Subject: Adjustable rails for 1U equipment without its own

Hello,

We sell black 19 inch cabinets for equipment rooms. Customers keep asking how to mount 1U servers, switches and small UPS units that came without rails. We want universal adjustable-depth 1U rails for four-post racks, 3,000 kits a year. It is a cheap accessory in a crowded market, so cost matters a great deal.

The posts follow EIA-310: 465.1 mm between hole centres across, 31.75 mm between the outer holes of a unit, 450 mm clear opening and 9.5 mm square holes. Users have M5 or M6 hardware. Our posts are up to 12 mm deep at the opening, and their outer faces stand 480 to 950 mm apart. Once a kit is put together for a certain rack, its length must still adjust by 50 mm to suit the real posts.

The equipment weighs up to 20 kg and is 220 to 440 mm wide; the narrow units can be as heavy as the wide ones. It should stay within its own rack unit, so that its front ears meet their holes. It is lifted in and drawn out by hand, and the rails stay put.

At the rear we need somewhere to pass and tie cables, with connectors up to 20 mm across. At least 30% of the rear face must stay open for air. The metalwork should be earthed through the rack.

One person fits it with a screwdriver and a spanner, without drilling. Please keep it under 3.5 kg, and in a carton no longer than 550 mm. Use is indoors and dry.

We buy from the general metal trade: laser cutting, punching, folding, stamping, machining, welding, plating and painting, as well as moulders and fastener stockists.

Regards

# The design

## What the rack and the load ask for

The ears lie on the outer faces of the posts and add two sheet thicknesses, so posts 480 to 950 mm apart mean 483 to 953 mm over the ears.

Width is tight. A 440 mm chassis in a 450 mm opening leaves 5 mm a side for metal and play. Behind the posts there is more room.

The brief's 20 kg puts 98 N on each side. In the worst case it acts at mid-length of the longest setting: 98.1 × 953 / 4 = 23.4 N m. I aim for a rating of 25 kg, which gives 29 N m.

Narrow units can't reach from rail to rail, so something must carry them between the sides.

## Reaching 953 mm from parts that close to 483 mm

| Question | Option | Result at the brief's limits |
|---|---|---|
| Depth range | Two nested rails a side | Each can be about 460 mm long at the short setting. With a 46 mm lap they open to 874 mm: too short |
| | Two end rails and a loose sliding rail | Closes to 421 mm, opens to 1,059 mm: chosen |
| Length setting | Holes only, 30 mm apart | Moves in steps, so it can't follow the real posts |
| | Holes in the end rails, slots in the sliding rail | Stepless, with coarse changes by moving screws: chosen |
| Narrow units | 0.8 mm tray between the ledges | 366 × 953 × 0.8 mm of steel is 2.2 kg; the kit would reach about 4.5 kg |
| | Three cross braces | About 0.5 kg, and the floor stays open: chosen |

The end rails are 398 mm long and the sliding rail 390 mm. The longest piece is the 482 mm cable panel, which suits the carton.

## Three layers through a 5 mm gap

Front wall, sliding rail and rear wall add up to 1.52 + 2.28 + 1.52 = 5.32 mm, too much for the opening. So only one wall passes each post. The walls are 446 mm apart inside and 449 mm outside at the ears. The rear wall then steps out by 3.8 mm, starting 16 mm from its ear's face, behind a 12 mm post. The front lip starts at 19 mm for the same reason.

Each end rail is a Z, with a ledge inward and a lip outward. Measured from the front wall's inner face, the ledges reach 40 mm in and the lips 10.5 mm out. The rear ledge and lip nest under the front ones and guide them. The price is a rear ledge 1.5 mm lower than the front one.

## Laps that hold by friction

Each lap has four M5 screws, 30 mm apart along the rail and 20 mm in height. At 2.5 N m each gives about 2.5 kN. With a friction coefficient of 0.2, a lap holds 4 × 2,500 × 0.2 × 0.018 = 36 N m, against 23.4 N m asked.

The sliding rail is weakest through its seated rear slots, where the section modulus is about 360 mm³. The stress is 23,400 / 360 = 65 MPa at 20 kg and 81 MPa at 25 kg. DC01 steel can be taken at about 140 MPa yield.

Heads must not foul the chassis or the nested walls:

- **Front laps:** undercut countersunk heads, 1.2 mm high, lie flush in the 1.52 mm wall.
- **Rear laps:** a cone would wedge a slot open, so these screws have flat wafer heads. They lie 0.15 mm below the surface in a 1.35 mm deep seat, and the front wall slides over them.

The nuts go outside, where a spanner reaches them.

From 467 mm up every lap can have four screws. The parts close further, so I make those depths usable too. Under 437 mm the rear wall covers the first front column of screws. A slot in each rear ledge then lets a brace's screws join front and rear rails. At the other end, an extra pair of holes in the front wall keeps four screws in the lap beyond 1,029 mm.

## Carrying a narrow unit

Each brace is a channel 20 mm wide, 6.5 mm high and 1.9 mm thick, held by screws 380 mm apart. A 220 mm wide, 20 kg unit on three braces puts 65 N on each if they share it evenly. The moment is 32.7 × (190 − 55) = 4,415 N mm and the stress 4,415 × 4.43 / 161 = 121 MPa. A flat bar of the same width and thickness would see 367 MPa and bend for good.

Braces screw up to either ledge, or through both where holes line up, which happens every 45 mm of depth.

## Cables and air at the rear

A folded panel shares the rear rack screws. Its face has fifteen 25 mm holes: 7,360 mm² of 21,040 mm², or 35% open. Three tie slots run above them. The flange has thirteen more holes and three slots.

## Pieces and how they are made

| Piece | Material | Process | What it asks of the shape |
|---|---|---|---|
| Front and rear rails, 3,000 of each hand | DC01, 1.52 mm | Turret punch, press brake, black passivated zinc | Shallow countersinks; notches where flanges end; a 30° step that clears the die |
| Sliding rail, 6,000 | DC01, 2.28 mm | Turret punch, milled seats, black passivated zinc | 0.93 mm floor under the heads; 6 mm slots that pass M5 after coating |
| Cross brace, 9,000 | HC340LA, 1.9 mm | Progressive die, black passivated zinc | Straight legs; a low extruded collar for the M4 thread, tapped with room for the zinc |
| Cable panel, 3,000 | DC01, 1.52 mm | Turret punch, one bend, black passivated zinc | Webs no thinner than the sheet |

The die suits the brace: one small piece, three to a kit, pierced, tapped and bent in one pass. Whether 9,000 a year pay for its tooling isn't worked out yet. The long rails come in four shapes and stay on general machines.

Bought: M5 × 10 countersunk and wafer screws, serrated M5 flange nuts, M4 × 6 brace screws, M5 rack screws, cage nuts and toothed washers, a spanner, and self-adhesive PVC strips 14 mm wide and 1.5 mm thick: two 40 mm long for the rear ledges and nine 220 mm long for the braces.

## Putting it together

1. Lay a sliding rail inside a rear rail and fit the wafer screws and nuts.
2. Lower the front rail over both and fit the front screws and nuts. Build the other side.
3. Set both lengths, hang the sides in the rack on slack screws and screw the braces on from above. At short lengths, a brace that hangs on the rear ledges underneath the front ones goes on before the front rails, which then follow in the rack. A brace through both ledges goes on last, because it locks the length.
4. Take the rear screws out one side at a time, while the braces hold up the free ear, and put them back through the cable panel, with toothed washers on both sides of it.
5. Bolt the ears to the posts, the front ones by the flush screw in their middle hole, the rear ones together with the panel, then tighten the flange nuts.
6. Stick a short strip on each rear ledge, where the unit's rear will rest. For a narrow unit, stick as many long ones on each brace as bring it level with the front ledges.

## Check against the brief

| Target | Verdict |
|---|---|
| Posts 480 to 950 mm apart | Met: about 424 to 1,056 mm with 12 mm deep posts |
| 50 mm adjustment once built | Met, once any brace that passes both ledges is taken off: 112 mm at the short end, more at the long end |
| EIA-310 holes and opening, 12 mm posts | Met: 8 × 6.6 mm slots, 449 mm over the walls |
| 20 kg, 220 to 440 mm wide | To be tested: 65 MPa in the sliding rail, 121 MPa in the braces |
| Equipment within its unit | Met at the front ledges; not shown elsewhere: the kit's strips bring it to within 0.75 mm, but that leaves out how far the loaded rails sag and twist, to be measured at 20 kg with posts 950 mm apart. If that is too much, the sliding rail must get stiffer. Without the strips a long unit's rear can sit 1.5 mm low, and a narrow unit on braces 1.5 to 3 mm low, plus about 1.9 mm of sag. One strip on each rear ledge, stuck on once the length is set, makes up the 1.5 mm. Up to three on each brace leave 3 + 1.9 − 3 × 1.5 = 0.4 mm at 20 kg, and at most half a strip, 0.75 mm, under lighter units |
| Front ears meet their holes, rails stay put | Ears met: screws in the front rails' outer holes would fill the ones that the equipment's ears need, so one M5 screw at the unit's middle hole holds each front ear, its 1.2 mm head flush in the 1.52 mm sheet. Rails to be tested: at 2.5 N m that screw grips with about 2,500 × 0.2 = 500 N, against at most 98 N at 20 kg. The tests of this grip, of the earthing, of the braces and of the laps' friction, which must reach 23.4 / (4 × 2,500 × 0.018) = 0.13 at 20 kg, hold up release |
| 20 mm connectors, 30% open | Met: 25 mm holes, 35% while empty. Cables may fill 7,360 − 0.3 × 21,040 = 1,050 mm² of them before it falls under 30% |
| Earthed through the rack | To be tested: under powder coat the sliding rails and braces would have no bond of their own, and the end rails and panel only toothed washers, which fit the kit's M5 screws but not M6. Black passivated zinc lets every clamped joint conduct, with M5 or M6. The steel of a side adds at most 1.4 × 10⁻⁷ × 0.953 / (49 × 10⁻⁶) = 0.003 Ω, against the 0.1 Ω usual for an earth path. What the contacts add, also between cage nuts and painted posts, and the laps' friction on the zinc are to be tested |
| Under 3.5 kg | Met: 2.8 kg, and 0.06 kg of strips |
| Carton 550 mm | Met: longest piece 482 mm |
| Screwdriver and spanner, no drilling | No drilling: met. Screwdriver and spanner: to be tested. They reach every screw at long settings, if the units above are free for the screwdriver while the braces go on; at short ones the front walls cover the rear screw heads and only friction keeps them from turning with the nuts. Whether hand tools reach the 2.5 N m that every grip counts on is to be tried at all settings |
| Black, indoor use | Indoor use met by the zinc. Black met for the sheet pieces and cage nuts only: the screws, flange nuts and washers aren't specified black, and must be ordered so if the buyer wants them to match |
| Low cost | Not shown: the kit has to be costed at 3,000 a year, with the die and the milled seats, before release |

Trade-offs I accept, except the first, which stays open:

- The braces hang up to 9.5 mm below the front ledges, and the rear ledges 3 mm, so the unit below must be empty or low. Whether 1U rails may take that space is a question for the buyer, who hasn't answered yet; if they may not, braces and ledges must be redrawn.
- Over lips and screw tips the frame is up to 472 mm wide. The sides go in one by one. A finished frame can't be tilted in: it has only 1 mm of play between the posts, and its 449 × 42 mm section is √(449² + 42²) = 451 mm across the corners.
- A narrow, heavy unit must stand on all three braces. At 25 kg and 220 mm width they reach 152 MPa, above the 140 MPa taken as yield for DC01. So the braces are of HC340LA, whose yield of 340 MPa is 2.2 times that stress; it costs more and springs back further. The rating still depends on a test.
- Fully open, the flat sliding rail spans 263 mm and is weak sideways. Slack laps droop there, so the ears are tightened first.
- The panel's flange reaches 42 mm in from the rear ears, 1.5 mm above the front ledges' level. Equipment should stop short of it.

design.py (build123d, millimetres) builds the pieces and their assembly, and ends with product, the parts list, where each made piece names the folder of its shop programs. Its other words: bodies: what moves as one, the first standing still; joints: a tree, each at 0 in the pose drawn; after: joints that move first; holds_by: the pair that keeps a setting, or hand, or load; stops: copies that meet at the end of a range; order: each copy with the way it comes from, and how far; show: about six seconds of the product at work; stands: false if it is held, hung or bolted down; mounted: what a wall, door or bench holds; comes_out: pulls right out; carries: the load of its use; yearly: how many are made in a year; spec: the ratings, loads, sizes and flows of such a product.

FILE: design.py
"""1U adjustable-depth rails for a four-post 19 inch rack: 25 kg, folded sheet steel."""
from math import radians, tan

from build123d import *


# Sheet
T = 1.52  # 16 gauge, for end rails and panel
BEND_R = 1
BEND = BEND_R + T  # how far a square bend reaches from its outer faces
RELIEF = 2  # notch where a flange ends
CORNER_R = 3

# Rack face: EIA-310, 19 inch, 1U
WIDTH, HEIGHT = 482, 43.65  # of the panel, and of a 1U unit that stands on the front ledges
RACK_HOLES = 465.1
RACK_RISE = 31.75
RACK_SLOT = (8, 6.6)  # passes M5 and M6 after coating
RATED_KG = 25
INSIDE = 446  # the walls pass the posts' opening of 450 at the ears; lips and nuts stand behind the posts
EAR, EAR_H = (WIDTH - INSIDE) / 2, 42
EAR_FOOT, EAR_TOP = (HEIGHT - EAR_H) / 2, (HEIGHT + EAR_H) / 2

# Bought: countersunk screws, M5 in the front walls and ears and M4 in the ledges; DIN 6923 flange nuts, tightened to 2.5 N m
THREAD, THREAD_PITCH, HEAD_D = 5, 0.8, 9.3
BRACE_THREAD, BRACE_THREAD_PITCH, BRACE_HEAD_D = 4, 0.7, 7.5
HEAD_H = 1.2  # undercut 90 degree heads, which lie flush in one sheet
WAFER_D = 9.5  # the rear laps' heads are as low, but flat underneath, so that they don't wedge the slots open
CLAMP_SCREW_L, BRACE_SCREW_L = 10, 6
NUT_AF, NUT_H, NUT_D, NUT_RIM = 8, 5, 11.8, 1  # the teeth under the flange are left off
SLACK, OFF = 180, 3600  # degrees: a nut frees its lap; a nut or a brace screw comes off

# Bought, at the rack: ISO 7045 screws, cage nuts, and DIN 6798 washers whose teeth cut through the coat and earth the frame
RACK_SCREW_L, PAN_D, PAN_H = 12, 9.5, 3.7
CAGE, CAGE_TAB, CAGE_TAB_GAP = (11.5, 13, 4.5), (7, 0.45, 2.5), 8.8  # the tabs reach through a post's 9.5 square hole
TOOTHED, TEETH = (5.3, 10, 0.6), 11

# Sliding rail: a flat bar about its middle, the same either way up
SLIDER_L, SLIDER_H = 390, 39
SLIDER_T = 2.28  # 13 gauge
SLOT_W, SLOT_WEB = 6, 15  # the web lies beyond each slot
BRIDGE = 12  # between front and rear slots
SLOT_L = (SLIDER_L - BRIDGE) / 2 - SLOT_WEB
SLOT_X = (BRIDGE + SLOT_L) / 2
HEAD_SINK = 0.15  # the rear slots have a flat seat, so that the front wall slides over the heads in them
SEAT_W, SEAT_DEPTH = WAFER_D + SLOT_W - THREAD, HEAD_H + HEAD_SINK

# End rails: x from the ear's outer face, y outward from the wall at the ear, z up from the top of the front ledge
RAIL_L = 398
LEDGE, LIP = 40, 10.5  # their free edges, inward and outward
LIP_GAP = 0.4  # between the nested lips
FRONT_LEDGE_X = BEND + RELIEF  # starts clear of the ear's bend
FRONT_LIP_X = 19
REAR_DECK, REAR_TOP = -T, EAR_TOP - T - LIP_GAP  # the rear ledge and lip lie under the front ones
REAR_FLANGE_X, REAR_FLANGE_END = 25, 380  # of ledge and lip; the wall runs on as a tongue
REAR_Y = T + SLIDER_T  # the rear wall lies outside the front wall and the sliding rail
JOGGLE_X, JOGGLE_ANGLE = 16, 30  # flat enough to clear the brake's die
JOGGLE_END = JOGGLE_X + REAR_Y / tan(radians(JOGGLE_ANGLE))

# Wall holes: six groups of four screw holes round a large one
FRONT_HOLE_X, REAR_HOLE_X = 33, 41
PITCH, COLUMNS = 30, 12
END_COLUMN_X = RAIL_L - 8  # one more pair in the front wall, which gives its lap four screws at the greatest depth
ROW_GAP, ROW_Z = 20, 20.5
LARGE_D = 16
FRONT_HOLE_D, REAR_HOLE_D = 8, 5.8  # the front ones are countersunk from inside

# Ledge holes, countersunk for the brace screws
FRONT_BRACE_X, REAR_BRACE_X = 73, 56
BRACE_PITCH, BRACE_HOLES, BRACE_Y = 45, 8, 33
LEDGE_HOLE_D = 5.3
SHORTEST = 421  # the closed frame, over the ears
SLOTTED = 6  # this hole of the rear ledge is a plain slot, which meets the front ledge's second hole at the shortest depths
LEDGE_SLOT_END = REAR_BRACE_X + SLOTTED * BRACE_PITCH
LEDGE_SLOT_RUN = LEDGE_SLOT_END - (SHORTEST - FRONT_BRACE_X - BRACE_PITCH)
LEDGE_SLOT, LEDGE_SLOT_AT = (LEDGE_SLOT_RUN + LEDGE_HOLE_D, LEDGE_HOLE_D), (LEDGE_SLOT_END - LEDGE_SLOT_RUN / 2, -BRACE_Y)

# Cross brace: x from its middle
BRACE_L, BRACE_W, BRACE_H = 400, 20, 6.5
BRACE_T = 1.9  # 14 gauge
BRACE_SPAN = INSIDE - 2 * BRACE_Y
COLLAR_H = 1.2  # extruded and tapped M4

# Cable panel: face and flange are pierced alike
FLANGE_L = 440
CABLE_D, CABLE_PITCH, CABLE_AT = 25, 30, 22
FACE_HOLES, FLANGE_HOLES = 15, 13
TIE_SLOT, TIE_PITCH, TIE_AT, TIES = (30, 4.5, 1.5), 180, 39.5, 3

# The setting, over the ears. The frame opens to 1059: screws move to other columns, and the slots give the rest.
# From 467 up each lap has four screws. Down to 437 the front lap holds by its first column.
# At 434, as packed, and at 464 the holes of both walls line up, and the front screws go through all three members.
# Under 437 the rear wall covers that column: the first brace's screws then join the rails, through the slots of the rear ledges.
# The braces go on once the depth is set: each on one ledge, or through both where their holes line up, as the middle one here.
DEPTH = 624
SLIDER_X = 339
CLAMP_COLUMNS = (5, 6)
FRONT_CLAMPS = [FRONT_HOLE_X + n * PITCH for n in CLAMP_COLUMNS]
REAR_CLAMPS = [DEPTH - REAR_HOLE_X - n * PITCH for n in CLAMP_COLUMNS]
BRACES = [(FRONT_BRACE_X + BRACE_PITCH, 0, 1),  # x, the top of the ledge that its screws seat in, and the ledges they pass
          (FRONT_BRACE_X + 6 * BRACE_PITCH, 0, 2),
          (DEPTH - REAR_BRACE_X - BRACE_PITCH, REAR_DECK, 1)]
SLOT_END = SLIDER_L / 2 - SLOT_WEB
FRONT_OPEN = min(FRONT_CLAMPS) - SLIDER_X + SLOT_END - THREAD / 2  # until a shank meets the front slot's end
REAR_OPEN = SLIDER_X + SLOT_END - THREAD / 2 - max(REAR_CLAMPS)  # until a screw meets the rear slot's end
OPEN = FRONT_OPEN + REAR_OPEN
CLOSE = DEPTH - RAIL_L - max(FRONT_CLAMPS) - NUT_D / 2  # until the rear wall meets the front nuts

UP, DOWN = ((Align.CENTER, Align.CENTER, end) for end in (Align.MIN, Align.MAX))


def folded(plane, *corners, thickness=T):
    """The section of a folded sheet, from the corners of its middle line."""
    with BuildSketch(plane) as section:
        with BuildLine():
            FilletPolyline(*corners, radius=BEND_R + thickness / 2)
        trace(line_width=thickness)
    return section.sketch


def wall_holes(first, *more):
    columns = [first + n * PITCH for n in range(COLUMNS)]
    return [(x, ROW_Z + side * ROW_GAP / 2) for x in (*columns, *more) for side in (-1, 1)]


def large_holes(first):
    return [(first + (n + 0.5) * PITCH, ROW_Z) for n in range(0, COLUMNS, 2)]


def ledge_holes(first, slotted=None):
    return [(first + n * BRACE_PITCH, -BRACE_Y) for n in range(BRACE_HOLES) if n != slotted]


def reliefs(deck, top, ledge_x, lip_x):
    """The round ends of the notches before ledge and lip."""
    return [(ledge_x - RELIEF / 2, max(deck + BEND_R, EAR_FOOT)), (lip_x - RELIEF / 2, top - BEND)]


def end_rail(wall, deck, top, ledge_x, lip_x, end, first_hole, brace_holes):
    """Ear and wall along the plan line `wall`, with the ledge folded inward and the lip outward, both as far as `end`."""
    y = wall[-1][1]
    with BuildPart() as rail:
        extrude(folded(Plane.XY.offset(EAR_FOOT), (T / 2, EAR), (T / 2, T / 2), *wall), EAR_H, dir=(0, 0, 1))
        fillet(rail.edges().filter_by(Axis.X).group_by(Axis.Y)[-1], CORNER_R)
        with BuildSketch(Plane.XZ):
            with Locations((ledge_x - RELIEF, deck + BEND_R)):
                Rectangle(RAIL_L, HEIGHT, align=(Align.MIN, Align.MAX))
            with Locations((lip_x - RELIEF, top - BEND)):
                Rectangle(RAIL_L, HEIGHT, align=Align.MIN)
            with Locations(*reliefs(deck, top, ledge_x, lip_x)):
                Circle(RELIEF / 2)
        extrude(amount=-EAR, mode=Mode.SUBTRACT)
        ledge = folded(Plane.YZ.offset(ledge_x), (-LEDGE, deck - T / 2), (y, deck - T / 2), (y, ROW_Z))
        extrude(ledge, end - ledge_x, dir=(1, 0, 0))
        lip = folded(Plane.YZ.offset(lip_x), (y, ROW_Z), (y, top - T / 2), (LIP, top - T / 2))
        extrude(lip, end - lip_x, dir=(1, 0, 0))
        upright = rail.edges().filter_by(Axis.Z)
        fillet(upright.group_by(Axis.Y)[0] + upright.filter_by_position(Axis.Y, LIP - 0.1, LIP + 0.1), CORNER_R)
        with BuildSketch(Plane.YZ), Locations(((RACK_HOLES - INSIDE) / 2, HEIGHT / 2)), GridLocations(0, RACK_RISE, 1, 2):
            SlotOverall(*RACK_SLOT)
        extrude(amount=T, mode=Mode.SUBTRACT)
        with Locations(Plane.XZ), Locations(*large_holes(first_hole)):
            Hole(LARGE_D / 2, LIP)
        with Locations((0, 0, deck)), Locations(*brace_holes):
            CounterSinkHole(LEDGE_HOLE_D / 2, BRACE_HEAD_D / 2, T, counter_sink_angle=90)
    return rail.part


def make_front_rail_left():
    with BuildPart() as rail:
        add(end_rail([(RAIL_L, T / 2)], 0, EAR_TOP, FRONT_LEDGE_X, FRONT_LIP_X, RAIL_L, FRONT_HOLE_X, ledge_holes(FRONT_BRACE_X)))
        with Locations(Plane.ZY), Locations((HEIGHT / 2, (RACK_HOLES - INSIDE) / 2)):  # leaves the outer holes to the equipment
            CounterSinkHole(FRONT_HOLE_D / 2, HEAD_D / 2, T, counter_sink_angle=90)
        with Locations(Plane.XZ), Locations(*wall_holes(FRONT_HOLE_X, END_COLUMN_X)):
            CounterSinkHole(FRONT_HOLE_D / 2, HEAD_D / 2, T, counter_sink_angle=90)
    return rail.part


def make_front_rail_right():
    return mirror(make_front_rail_left(), Plane.XZ)


def make_rear_rail_right():
    wall = [(JOGGLE_X, T / 2), (JOGGLE_END, REAR_Y + T / 2), (RAIL_L, REAR_Y + T / 2)]
    with BuildPart() as rail:
        add(end_rail(wall, REAR_DECK, REAR_TOP, REAR_FLANGE_X, REAR_FLANGE_X, REAR_FLANGE_END, REAR_HOLE_X,
                     ledge_holes(REAR_BRACE_X, SLOTTED)))
        with Locations(Plane.XZ), Locations(*wall_holes(REAR_HOLE_X)):
            Hole(REAR_HOLE_D / 2, LIP)
        with BuildSketch(Plane.XY.offset(REAR_DECK)), Locations(LEDGE_SLOT_AT):
            SlotOverall(*LEDGE_SLOT)
        extrude(amount=-T, mode=Mode.SUBTRACT)
    return rail.part


def make_rear_rail_left():
    return mirror(make_rear_rail_right(), Plane.XZ)


def make_sliding_rail():
    """A flat bar with two rows of slots; the seats of the rear ones lie in the face z = 0."""
    with BuildPart() as rail:
        with BuildSketch():
            Rectangle(SLIDER_L, SLIDER_H)
            with GridLocations(2 * SLOT_X, ROW_GAP, 2, 2):
                SlotOverall(SLOT_L, SLOT_W, mode=Mode.SUBTRACT)
        extrude(amount=-SLIDER_T)
        with BuildSketch(), Locations((SLOT_X, 0)), GridLocations(0, ROW_GAP, 1, 2):
            SlotCenterToCenter(SLOT_L - SLOT_W, SEAT_W)
        extrude(amount=-SEAT_DEPTH, mode=Mode.SUBTRACT)
    return rail.part


def make_cross_brace():
    """A straight channel, open side down, with its top at z = 0 and a tapped collar near each end."""
    y, z = (BRACE_W - BRACE_T) / 2, -BRACE_T / 2
    with BuildPart() as brace:
        extrude(folded(Plane.YZ, (-y, -BRACE_H), (-y, z), (y, z), (y, -BRACE_H), thickness=BRACE_T), BRACE_L / 2, both=True)
        with Locations((0, 0, -BRACE_T)), GridLocations(BRACE_SPAN, 0, 2, 1):
            Cylinder((BRACE_THREAD + BRACE_T) / 2, COLLAR_H, align=DOWN)
            Hole(BRACE_THREAD / 2, BRACE_H)
    return brace.part


def make_cable_panel():
    """An angle: its outer corner lies along y, the face stands up and the flange points to -x."""
    with BuildPart() as panel:
        with BuildSketch(Plane.YZ):
            with Locations((0, HEIGHT / 2)):
                RectangleRounded(WIDTH, HEIGHT, CORNER_R)
            Rectangle(FLANGE_L + 2 * RELIEF, 2 * BEND, mode=Mode.SUBTRACT)
            with Locations((0, BEND)), GridLocations(FLANGE_L + RELIEF, 0, 2, 1):
                Circle(RELIEF / 2, mode=Mode.SUBTRACT)
            with Locations((0, HEIGHT / 2)), GridLocations(RACK_HOLES, RACK_RISE, 2, 2):
                SlotOverall(*RACK_SLOT, mode=Mode.SUBTRACT)
        extrude(amount=-T)
        extrude(folded(Plane.XZ, (-HEIGHT, T / 2), (-T / 2, T / 2), (-T / 2, CABLE_AT)), FLANGE_L / 2, both=True)
        fillet(panel.edges().filter_by(Axis.Z).group_by(Axis.X)[0], CORNER_R)
        for plane, holes in ((Plane.YZ, FACE_HOLES), (Plane.XY.rotated((0, 0, 90)), FLANGE_HOLES)):
            with BuildSketch(plane):
                with Locations((0, CABLE_AT)), GridLocations(CABLE_PITCH, 0, holes, 1):
                    Circle(CABLE_D / 2)
                with Locations((0, TIE_AT)), GridLocations(TIE_PITCH, 0, TIES, 1):
                    RectangleRounded(*TIE_SLOT)
            extrude(amount=T, both=True, mode=Mode.SUBTRACT)
    return panel.part


def cross_head_screw(d, length, top, *head):
    """A shank that ends at z = -length, under a head of the outline (r, z), whose top lies at z = top."""
    r, recess = d / 2, d / 2.2
    with BuildPart() as screw:
        with BuildSketch(Plane.XZ):
            Polygon((0, top), (0, -length), (r - 0.4, -length), (r, 0.4 - length), *head, align=None)
        revolve(axis=Axis.Z)
        for plane in (Plane.XZ, Plane.YZ):
            with BuildSketch(plane), Locations((0, top)):
                Polygon((-recess, 0), (-0.7, -2), (0.7, -2), (recess, 0), align=None)
            extrude(amount=0.5, both=True, mode=Mode.SUBTRACT)
    return screw.part


def countersunk_screw(d, head, length):
    return cross_head_screw(d, length, 0, (d / 2, -HEAD_H), (head / 2 - HEAD_H, -HEAD_H), (head / 2, 0))


def make_clamp_screw():
    return countersunk_screw(THREAD, HEAD_D, CLAMP_SCREW_L)


def make_wafer_screw():
    return cross_head_screw(THREAD, CLAMP_SCREW_L, HEAD_H, (THREAD / 2, 0), (WAFER_D / 2, 0), (WAFER_D / 2, HEAD_H))


def make_brace_screw():
    return countersunk_screw(BRACE_THREAD, BRACE_HEAD_D, BRACE_SCREW_L)


def make_rack_screw():
    return cross_head_screw(THREAD, RACK_SCREW_L, PAN_H, (THREAD / 2, 0), (PAN_D / 2, 0), (PAN_D / 2, PAN_H / 2), (PAN_D / 3, PAN_H))


def make_flange_nut():
    with BuildPart() as nut:
        with BuildSketch():
            RegularPolygon(NUT_AF / 2, 6, major_radius=False)
        extrude(amount=NUT_H)
        Cone(NUT_AF / 2 + 2 * NUT_H, NUT_AF / 2 - 0.2, NUT_H, align=UP, mode=Mode.INTERSECT)
        Cylinder(NUT_D / 2, NUT_RIM, align=UP)
        with Locations((0, 0, NUT_RIM)):
            Cone(NUT_D / 2, NUT_AF / 2 - 0.2, NUT_RIM, align=UP)
        Hole(THREAD / 2)
    return nut.part


def make_cage_nut():
    """Nut and spring cage as one; the tips of the tabs stand on z = 0."""
    with BuildPart() as nut:
        with Locations((0, 0, CAGE_TAB[2])):
            Box(*CAGE, align=UP)
        fillet(nut.edges().filter_by(Axis.X), 1)
        with GridLocations(0, CAGE_TAB_GAP, 1, 2):
            Box(*CAGE_TAB, align=UP)
        Hole(THREAD / 2)
    return nut.part


def make_toothed_washer():
    bore, outside, thickness = TOOTHED
    with BuildPart() as ring:
        Cylinder(outside / 2, thickness, align=UP)
        Hole(bore / 2)
        with PolarLocations(outside / 2, TEETH):
            Box(2, 0.8, thickness, align=UP, mode=Mode.SUBTRACT)
    return ring.part


# Places. Side -1 is the right rail, +1 the left. The front heads seat in the front wall, the rear ones in the sliding rail.
SIDES = (-1, 1)
DECK = BRACE_H + 2 * T  # the top of the front ledges, at the foot of the rack unit; the braces hang below it
ROW = DECK + ROW_Z
WALL_Y = INSIDE / 2
SLIDER_Y = WALL_Y + T
FRONT_PLACES, REAR_PLACES = ([(x, side, ROW + row * ROW_GAP / 2) for side in SIDES for x in columns for row in (-1, 1)]
                             for columns in (FRONT_CLAMPS, REAR_CLAMPS))
RACK_PLACES = [(side * RACK_HOLES / 2, DECK + (HEIGHT + row * RACK_RISE) / 2) for side in SIDES for row in (-1, 1)]
EAR_PLACES = [(side * RACK_HOLES / 2, DECK + HEIGHT / 2) for side in SIDES]  # the front ears' middle holes
PANEL_X = DEPTH + TOOTHED[2] + T
RACK_SCREW_X = PANEL_X + TOOTHED[2]

if __name__ == "__main__":
    slider, brace, nut = make_sliding_rail(), make_cross_brace(), make_flange_nut()
    clamp_screw, wafer_screw, brace_screw = make_clamp_screw(), make_wafer_screw(), make_brace_screw()
    toothed, rack_screw, cage_nut = make_toothed_washer(), make_rack_screw(), make_cage_nut()
    assembly = Compound(children=[
        Location((0, -WALL_Y, DECK)) * make_front_rail_right(),  # Front rail right-1
        Location((0, WALL_Y, DECK)) * make_front_rail_left(),  # Front rail left-1
        Location((DEPTH, -WALL_Y, DECK), (0, 0, 180)) * make_rear_rail_right(),  # Rear rail right-1
        Location((DEPTH, WALL_Y, DECK), (0, 0, 180)) * make_rear_rail_left(),  # Rear rail left-1
        *[Location((SLIDER_X, s * SLIDER_Y, ROW), (s * 90, 0, 0)) * slider for s in SIDES],  # Sliding rail
        *[Location((x, 0, DECK + z - ledges * T), (0, 0, 90)) * brace for x, z, ledges in BRACES],  # Cross brace
        Location((PANEL_X, 0, DECK)) * make_cable_panel(),  # Cable panel-1
        *[Location((x, s * WALL_Y, z), (s * 90, 0, 0)) * clamp_screw for x, s, z in FRONT_PLACES],  # Clamp screw
        *[Location((0, y, z), (0, -90, 0)) * clamp_screw for y, z in EAR_PLACES],  # Clamp screw
        *[Location((x, s * (SLIDER_Y + SEAT_DEPTH), z), (s * 90, 0, 0)) * wafer_screw for x, s, z in REAR_PLACES],  # Wafer screw
        *[Location((x, s * (WALL_Y + REAR_Y), z), (-s * 90, 0, 0)) * nut for x, s, z in FRONT_PLACES],  # Flange nut
        *[Location((x, s * (WALL_Y + REAR_Y + T), z), (-s * 90, 0, 0)) * nut for x, s, z in REAR_PLACES],  # Flange nut
        *[Location((x, s * BRACE_SPAN / 2, DECK + z)) * brace_screw for x, z, _ in BRACES for s in SIDES],  # Brace screw
        *[Location((x, y, z), (0, 90, 0)) * toothed for x in (DEPTH, PANEL_X) for y, z in RACK_PLACES],  # Toothed washer
        *[Location((RACK_SCREW_X, y, z), (0, 90, 0)) * rack_screw for y, z in RACK_PLACES],  # Rack screw
        *[Location((DEPTH - T, y, z), (0, -90, 0)) * cage_nut for y, z in RACK_PLACES],  # Cage nut
        *[Location((T, y, z), (0, 90, 0)) * cage_nut for y, z in EAR_PLACES],  # Cage nut
    ])

# Each clamp: the body whose hole its screw stands in, and its place. Nut n runs on screw n.
CLAMPS = dict(enumerate([("front", *place) for place in FRONT_PLACES] + [("rear", *place) for place in REAR_PLACES], 1))
MIDDLE_SCREWS = dict(zip((3, 4), SIDES))  # of the middle brace: they pass both ledges, and come out before the depth is changed


def copies(name, numbers):
    return [f"{name}-{n}" for n in numbers]


def lap_screw(n):
    return f"Clamp screw-{n}" if n <= len(FRONT_PLACES) else f"Wafer screw-{n - len(FRONT_PLACES)}"


def sheet_piece(folder):
    return {"folder": folder, "material": "steel DC01", "finish": "blackened steel"}  # black passivated zinc, which conducts

def thread(d, male, start, end, x=0):
    pitch = {THREAD: THREAD_PITCH, BRACE_THREAD: BRACE_THREAD_PITCH}[d]
    return {"male": male, "d": d, "pitch": pitch, "from": [x, 0, start], "to": [x, 0, end]}


def steel_part(name, grams, *threads, finish="zinc steel"):
    return {"bought": name, "material": "steel", "finish": finish, "grams": grams, "threads": list(threads)}


def screw_piece(d, length, head, grams):
    return steel_part(f"undercut countersunk screw M{d}x{length}, head {head} x {HEAD_H}, cross recess, zinc plated", grams,
                      thread(d, True, -HEAD_H, -length))


def side_steps(hand, side):
    front, rear = ([n for n, (end, _, s, _) in CLAMPS.items() if (end, s) == (lap, side)] for lap in ("front", "rear"))
    inside, outside = ({"from": [0, way * side, 0], "travel": 60} for way in (-1, 1))
    return {"group": f"{hand} side", "steps": [
        {"put": [f"Rear rail {hand}-1"]},
        {"put": [f"Sliding rail-{SIDES.index(side) + 1}"], **inside},
        {"put": [lap_screw(n) for n in rear], **inside},
        {"put": copies("Flange nut", rear), **outside},
        {"put": [f"Front rail {hand}-1"], "from": [0, 0, 1], "travel": 50},
        {"put": copies("Clamp screw", front), **inside},
        {"put": copies("Flange nut", front), **outside}]}


def clamp_joints(n, end, x, side, z):
    """The nut runs on its screw and clamps the lap; with the nut slack, the screw is free in its seat."""
    line = {"at": [x, side * SLIDER_Y, z], "axis": [0, side, 0]}
    return [{"name": f"screw {n}", "type": "hinge", "on": end, "moves": f"screw {n}", "after": {f"nut {n}": SLACK}, **line},
            {"name": f"nut {n}", "type": "screw", "on": f"screw {n}", "moves": f"nut {n}", "pitch": THREAD_PITCH,
             "range": [0, OFF], "comes_out": True, **line}]


def nuts(angle):
    return {f"nut {n}": angle for n in CLAMPS}


RAILS = ["Front rail right-1", "Front rail left-1", "Rear rail right-1", "Rear rail left-1"]
RACK_SCREWS, CAGE_NUTS = (copies(name, (1, 2, 3, 4)) for name in ("Rack screw", "Cage nut"))
EAR_SCREWS, EAR_NUTS = copies("Clamp screw", (9, 10)), copies("Cage nut", (5, 6))  # of the front ears
EAR_WASHERS, HEAD_WASHERS = (copies("Toothed washer", numbers) for numbers in ((1, 2, 3, 4), (5, 6, 7, 8)))
LAPS_OPEN = {"right lap": REAR_OPEN, "left lap": REAR_OPEN}

BRACE_OFF, BRACE_ON = ({f"brace screw {n}": angle for n in MIDDLE_SCREWS} for angle in (OFF, 0))

product = {
    "name": "1U adjustable-depth universal rack rails",
    "yearly": 3000,
    "pieces": {
        "Front rail right": sheet_piece("front_rail_right"),
        "Front rail left": sheet_piece("front_rail_left"),
        "Rear rail right": sheet_piece("rear_rail_right"),
        "Rear rail left": sheet_piece("rear_rail_left"),
        "Sliding rail": sheet_piece("sliding_rail"),
        "Cross brace": sheet_piece("cross_brace") | {
            "material": "steel HC340LA",
            "threads": [thread(BRACE_THREAD, False, 0, -BRACE_T - COLLAR_H, s * BRACE_SPAN / 2) for s in SIDES]},
        "Cable panel": sheet_piece("cable_panel"),
        "Clamp screw": screw_piece(THREAD, CLAMP_SCREW_L, HEAD_D, 1.6),
        "Wafer screw": steel_part(f"wafer head screw M{THREAD}x{CLAMP_SCREW_L}, head {WAFER_D} x {HEAD_H}, class 8.8, cross recess, zinc plated",
                                  1.9, thread(THREAD, True, 0, -CLAMP_SCREW_L)),
        "Brace screw": screw_piece(BRACE_THREAD, BRACE_SCREW_L, BRACE_HEAD_D, 0.6),
        "Flange nut": {"bought": "serrated flange nut M5, class 8, zinc plated, DIN 6923", "material": "steel, class 8",
                       "finish": "zinc steel", "grams": 2.1, "threads": [thread(THREAD, False, 0, NUT_H)]},
        "Toothed washer": steel_part("toothed lock washer M5, zinc plated, DIN 6798 A", 0.25),
        "Rack screw": {"bought": f"ISO7045 M{THREAD}x{RACK_SCREW_L}"},
        "Cage nut": steel_part("cage nut M5 for 9.5 square holes, black zinc", 3,
                               thread(THREAD, False, CAGE_TAB[2], CAGE_TAB[2] + CAGE[2]), finish="blackened steel")},
    "bodies": {
        "rear": ["Rear rail right-1", "Rear rail left-1", "Cable panel-1", "Cross brace-3",
                 *copies("Brace screw", (5, 6)), *RACK_SCREWS, *CAGE_NUTS, *EAR_WASHERS, *HEAD_WASHERS],
        "front": ["Front rail right-1", "Front rail left-1", "Cross brace-1", *copies("Brace screw", (1, 2)),
                  *EAR_SCREWS, *EAR_NUTS],
        "middle brace": ["Cross brace-2"],
        "right bar": ["Sliding rail-1"],
        "left bar": ["Sliding rail-2"],
        **{f"brace screw {n}": [f"Brace screw-{n}"] for n in MIDDLE_SCREWS},
        **{f"screw {n}": [lap_screw(n)] for n in CLAMPS},
        **{f"nut {n}": [f"Flange nut-{n}"] for n in CLAMPS}},
    # The slides run as far as the screws allow in these columns, 617 to 729 over the ears; other columns give the rest
    "joints": [
        {"name": "right lap", "type": "slide", "on": "rear", "moves": "right bar", "axis": [-1, 0, 0],
         "at": [REAR_CLAMPS[0], -SLIDER_Y, ROW], "range": [-FRONT_OPEN, REAR_OPEN],
         "after": nuts(SLACK), "holds_by": ["Rear rail right-1", "Sliding rail-1"]},
        {"name": "left lap", "type": "slide", "on": "rear", "moves": "left bar", "axis": [-1, 0, 0],
         "at": [REAR_CLAMPS[0], SLIDER_Y, ROW], "range": [-FRONT_OPEN, REAR_OPEN],
         "after": nuts(SLACK), "holds_by": ["Rear rail left-1", "Sliding rail-2"]},
        {"name": "depth", "type": "slide", "on": "rear", "moves": "front", "axis": [-1, 0, 0],
         "at": [FRONT_CLAMPS[0], 0, ROW], "range": [-CLOSE, OPEN],
         "after": BRACE_OFF | nuts(SLACK) | LAPS_OPEN, "holds_by": ["Front rail right-1", "Sliding rail-1"]},
        {"name": "middle brace", "type": "slide", "on": "rear", "moves": "middle brace", "axis": [0, 0, -1],
         "at": [BRACES[1][0], 0, BRACE_H], "range": [0, BRACE_H], "comes_out": True,
         "after": BRACE_OFF, "holds_by": ["Brace screw-3", "Cross brace-2"]},
        *[{"name": f"brace screw {n}", "type": "screw", "on": "middle brace", "moves": f"brace screw {n}", "axis": [0, 0, 1],
           "at": [BRACES[1][0], s * BRACE_SPAN / 2, DECK], "pitch": BRACE_THREAD_PITCH, "range": [0, OFF], "comes_out": True}
          for n, s in MIDDLE_SCREWS.items()],
        *[joint for n, clamp in CLAMPS.items() for joint in clamp_joints(n, *clamp)]],
    "stops": [
        {"joint": "right lap", "at": -FRONT_OPEN, "between": ["Sliding rail-1", "Clamp screw-1"]},
        {"joint": "right lap", "at": REAR_OPEN, "between": ["Sliding rail-1", "Wafer screw-1"]},
        {"joint": "left lap", "at": -FRONT_OPEN, "between": ["Sliding rail-2", "Clamp screw-5"]},
        {"joint": "left lap", "at": REAR_OPEN, "between": ["Sliding rail-2", "Wafer screw-5"]},
        {"joint": "depth", "at": -CLOSE, "between": ["Flange nut-3", "Rear rail right-1"]},
        {"joint": "depth", "at": OPEN, "between": ["Clamp screw-1", "Sliding rail-1"]}],
    "order": [
        side_steps("right", -1),
        side_steps("left", 1),
        {"put": copies("Cross brace", (1, 2, 3))},
        {"put": ["@right side"], "from": [0, 0, 1], "travel": 60},
        {"put": ["@left side"], "from": [0, 0, 1], "travel": 60},
        {"put": copies("Brace screw", range(1, 7)), "from": [0, 0, 1], "travel": 50},
        *[{"put": layer, "from": [1, 0, 0], "travel": 60} for layer in (EAR_WASHERS, ["Cable panel-1"], HEAD_WASHERS, RACK_SCREWS)],
        {"put": CAGE_NUTS, "from": [-1, 0, 0], "travel": 8},
        {"put": EAR_SCREWS, "from": [-1, 0, 0], "travel": 60},
        {"put": EAR_NUTS, "from": [1, 0, 0], "travel": 8}],
    "show": [
        {"move": BRACE_OFF | nuts(SLACK), "seconds": 1},
        {"move": {"depth": OPEN, **LAPS_OPEN}, "seconds": 1.8},
        {"move": {"depth": -CLOSE, "right lap": 0, "left lap": 0}, "seconds": 1.8},
        {"move": {"depth": 0}, "seconds": 0.4},
        {"move": BRACE_ON | nuts(0), "seconds": 1}],
    "carries": [{"on": RAILS, "newtons": RATED_KG * 9.81},  # a wide unit on the ledges, or a narrow one on the braces
                {"on": copies("Cross brace", (1, 2, 3)), "newtons": RATED_KG * 9.81}],
    "stands": False,
    # In the rack the posts lie between ears and cage nuts. The strips for rear ledges and braces, whose places depend on
    # the length and the unit, and the spanner lie loose in the kit and aren't drawn
    "mounted": [*RAILS, "Cable panel-1"],
    "spec": {"size": [RACK_SCREW_X + PAN_H, WIDTH, DECK + HEIGHT], "grams": 2800, "rated_kg": RATED_KG,
             "mates": [["Front rail right-1", "rack 19 rail"], ["Rear rail right-1", "rack 19 rail"], ["Cable panel-1", "rack 19 1U"]]},
}
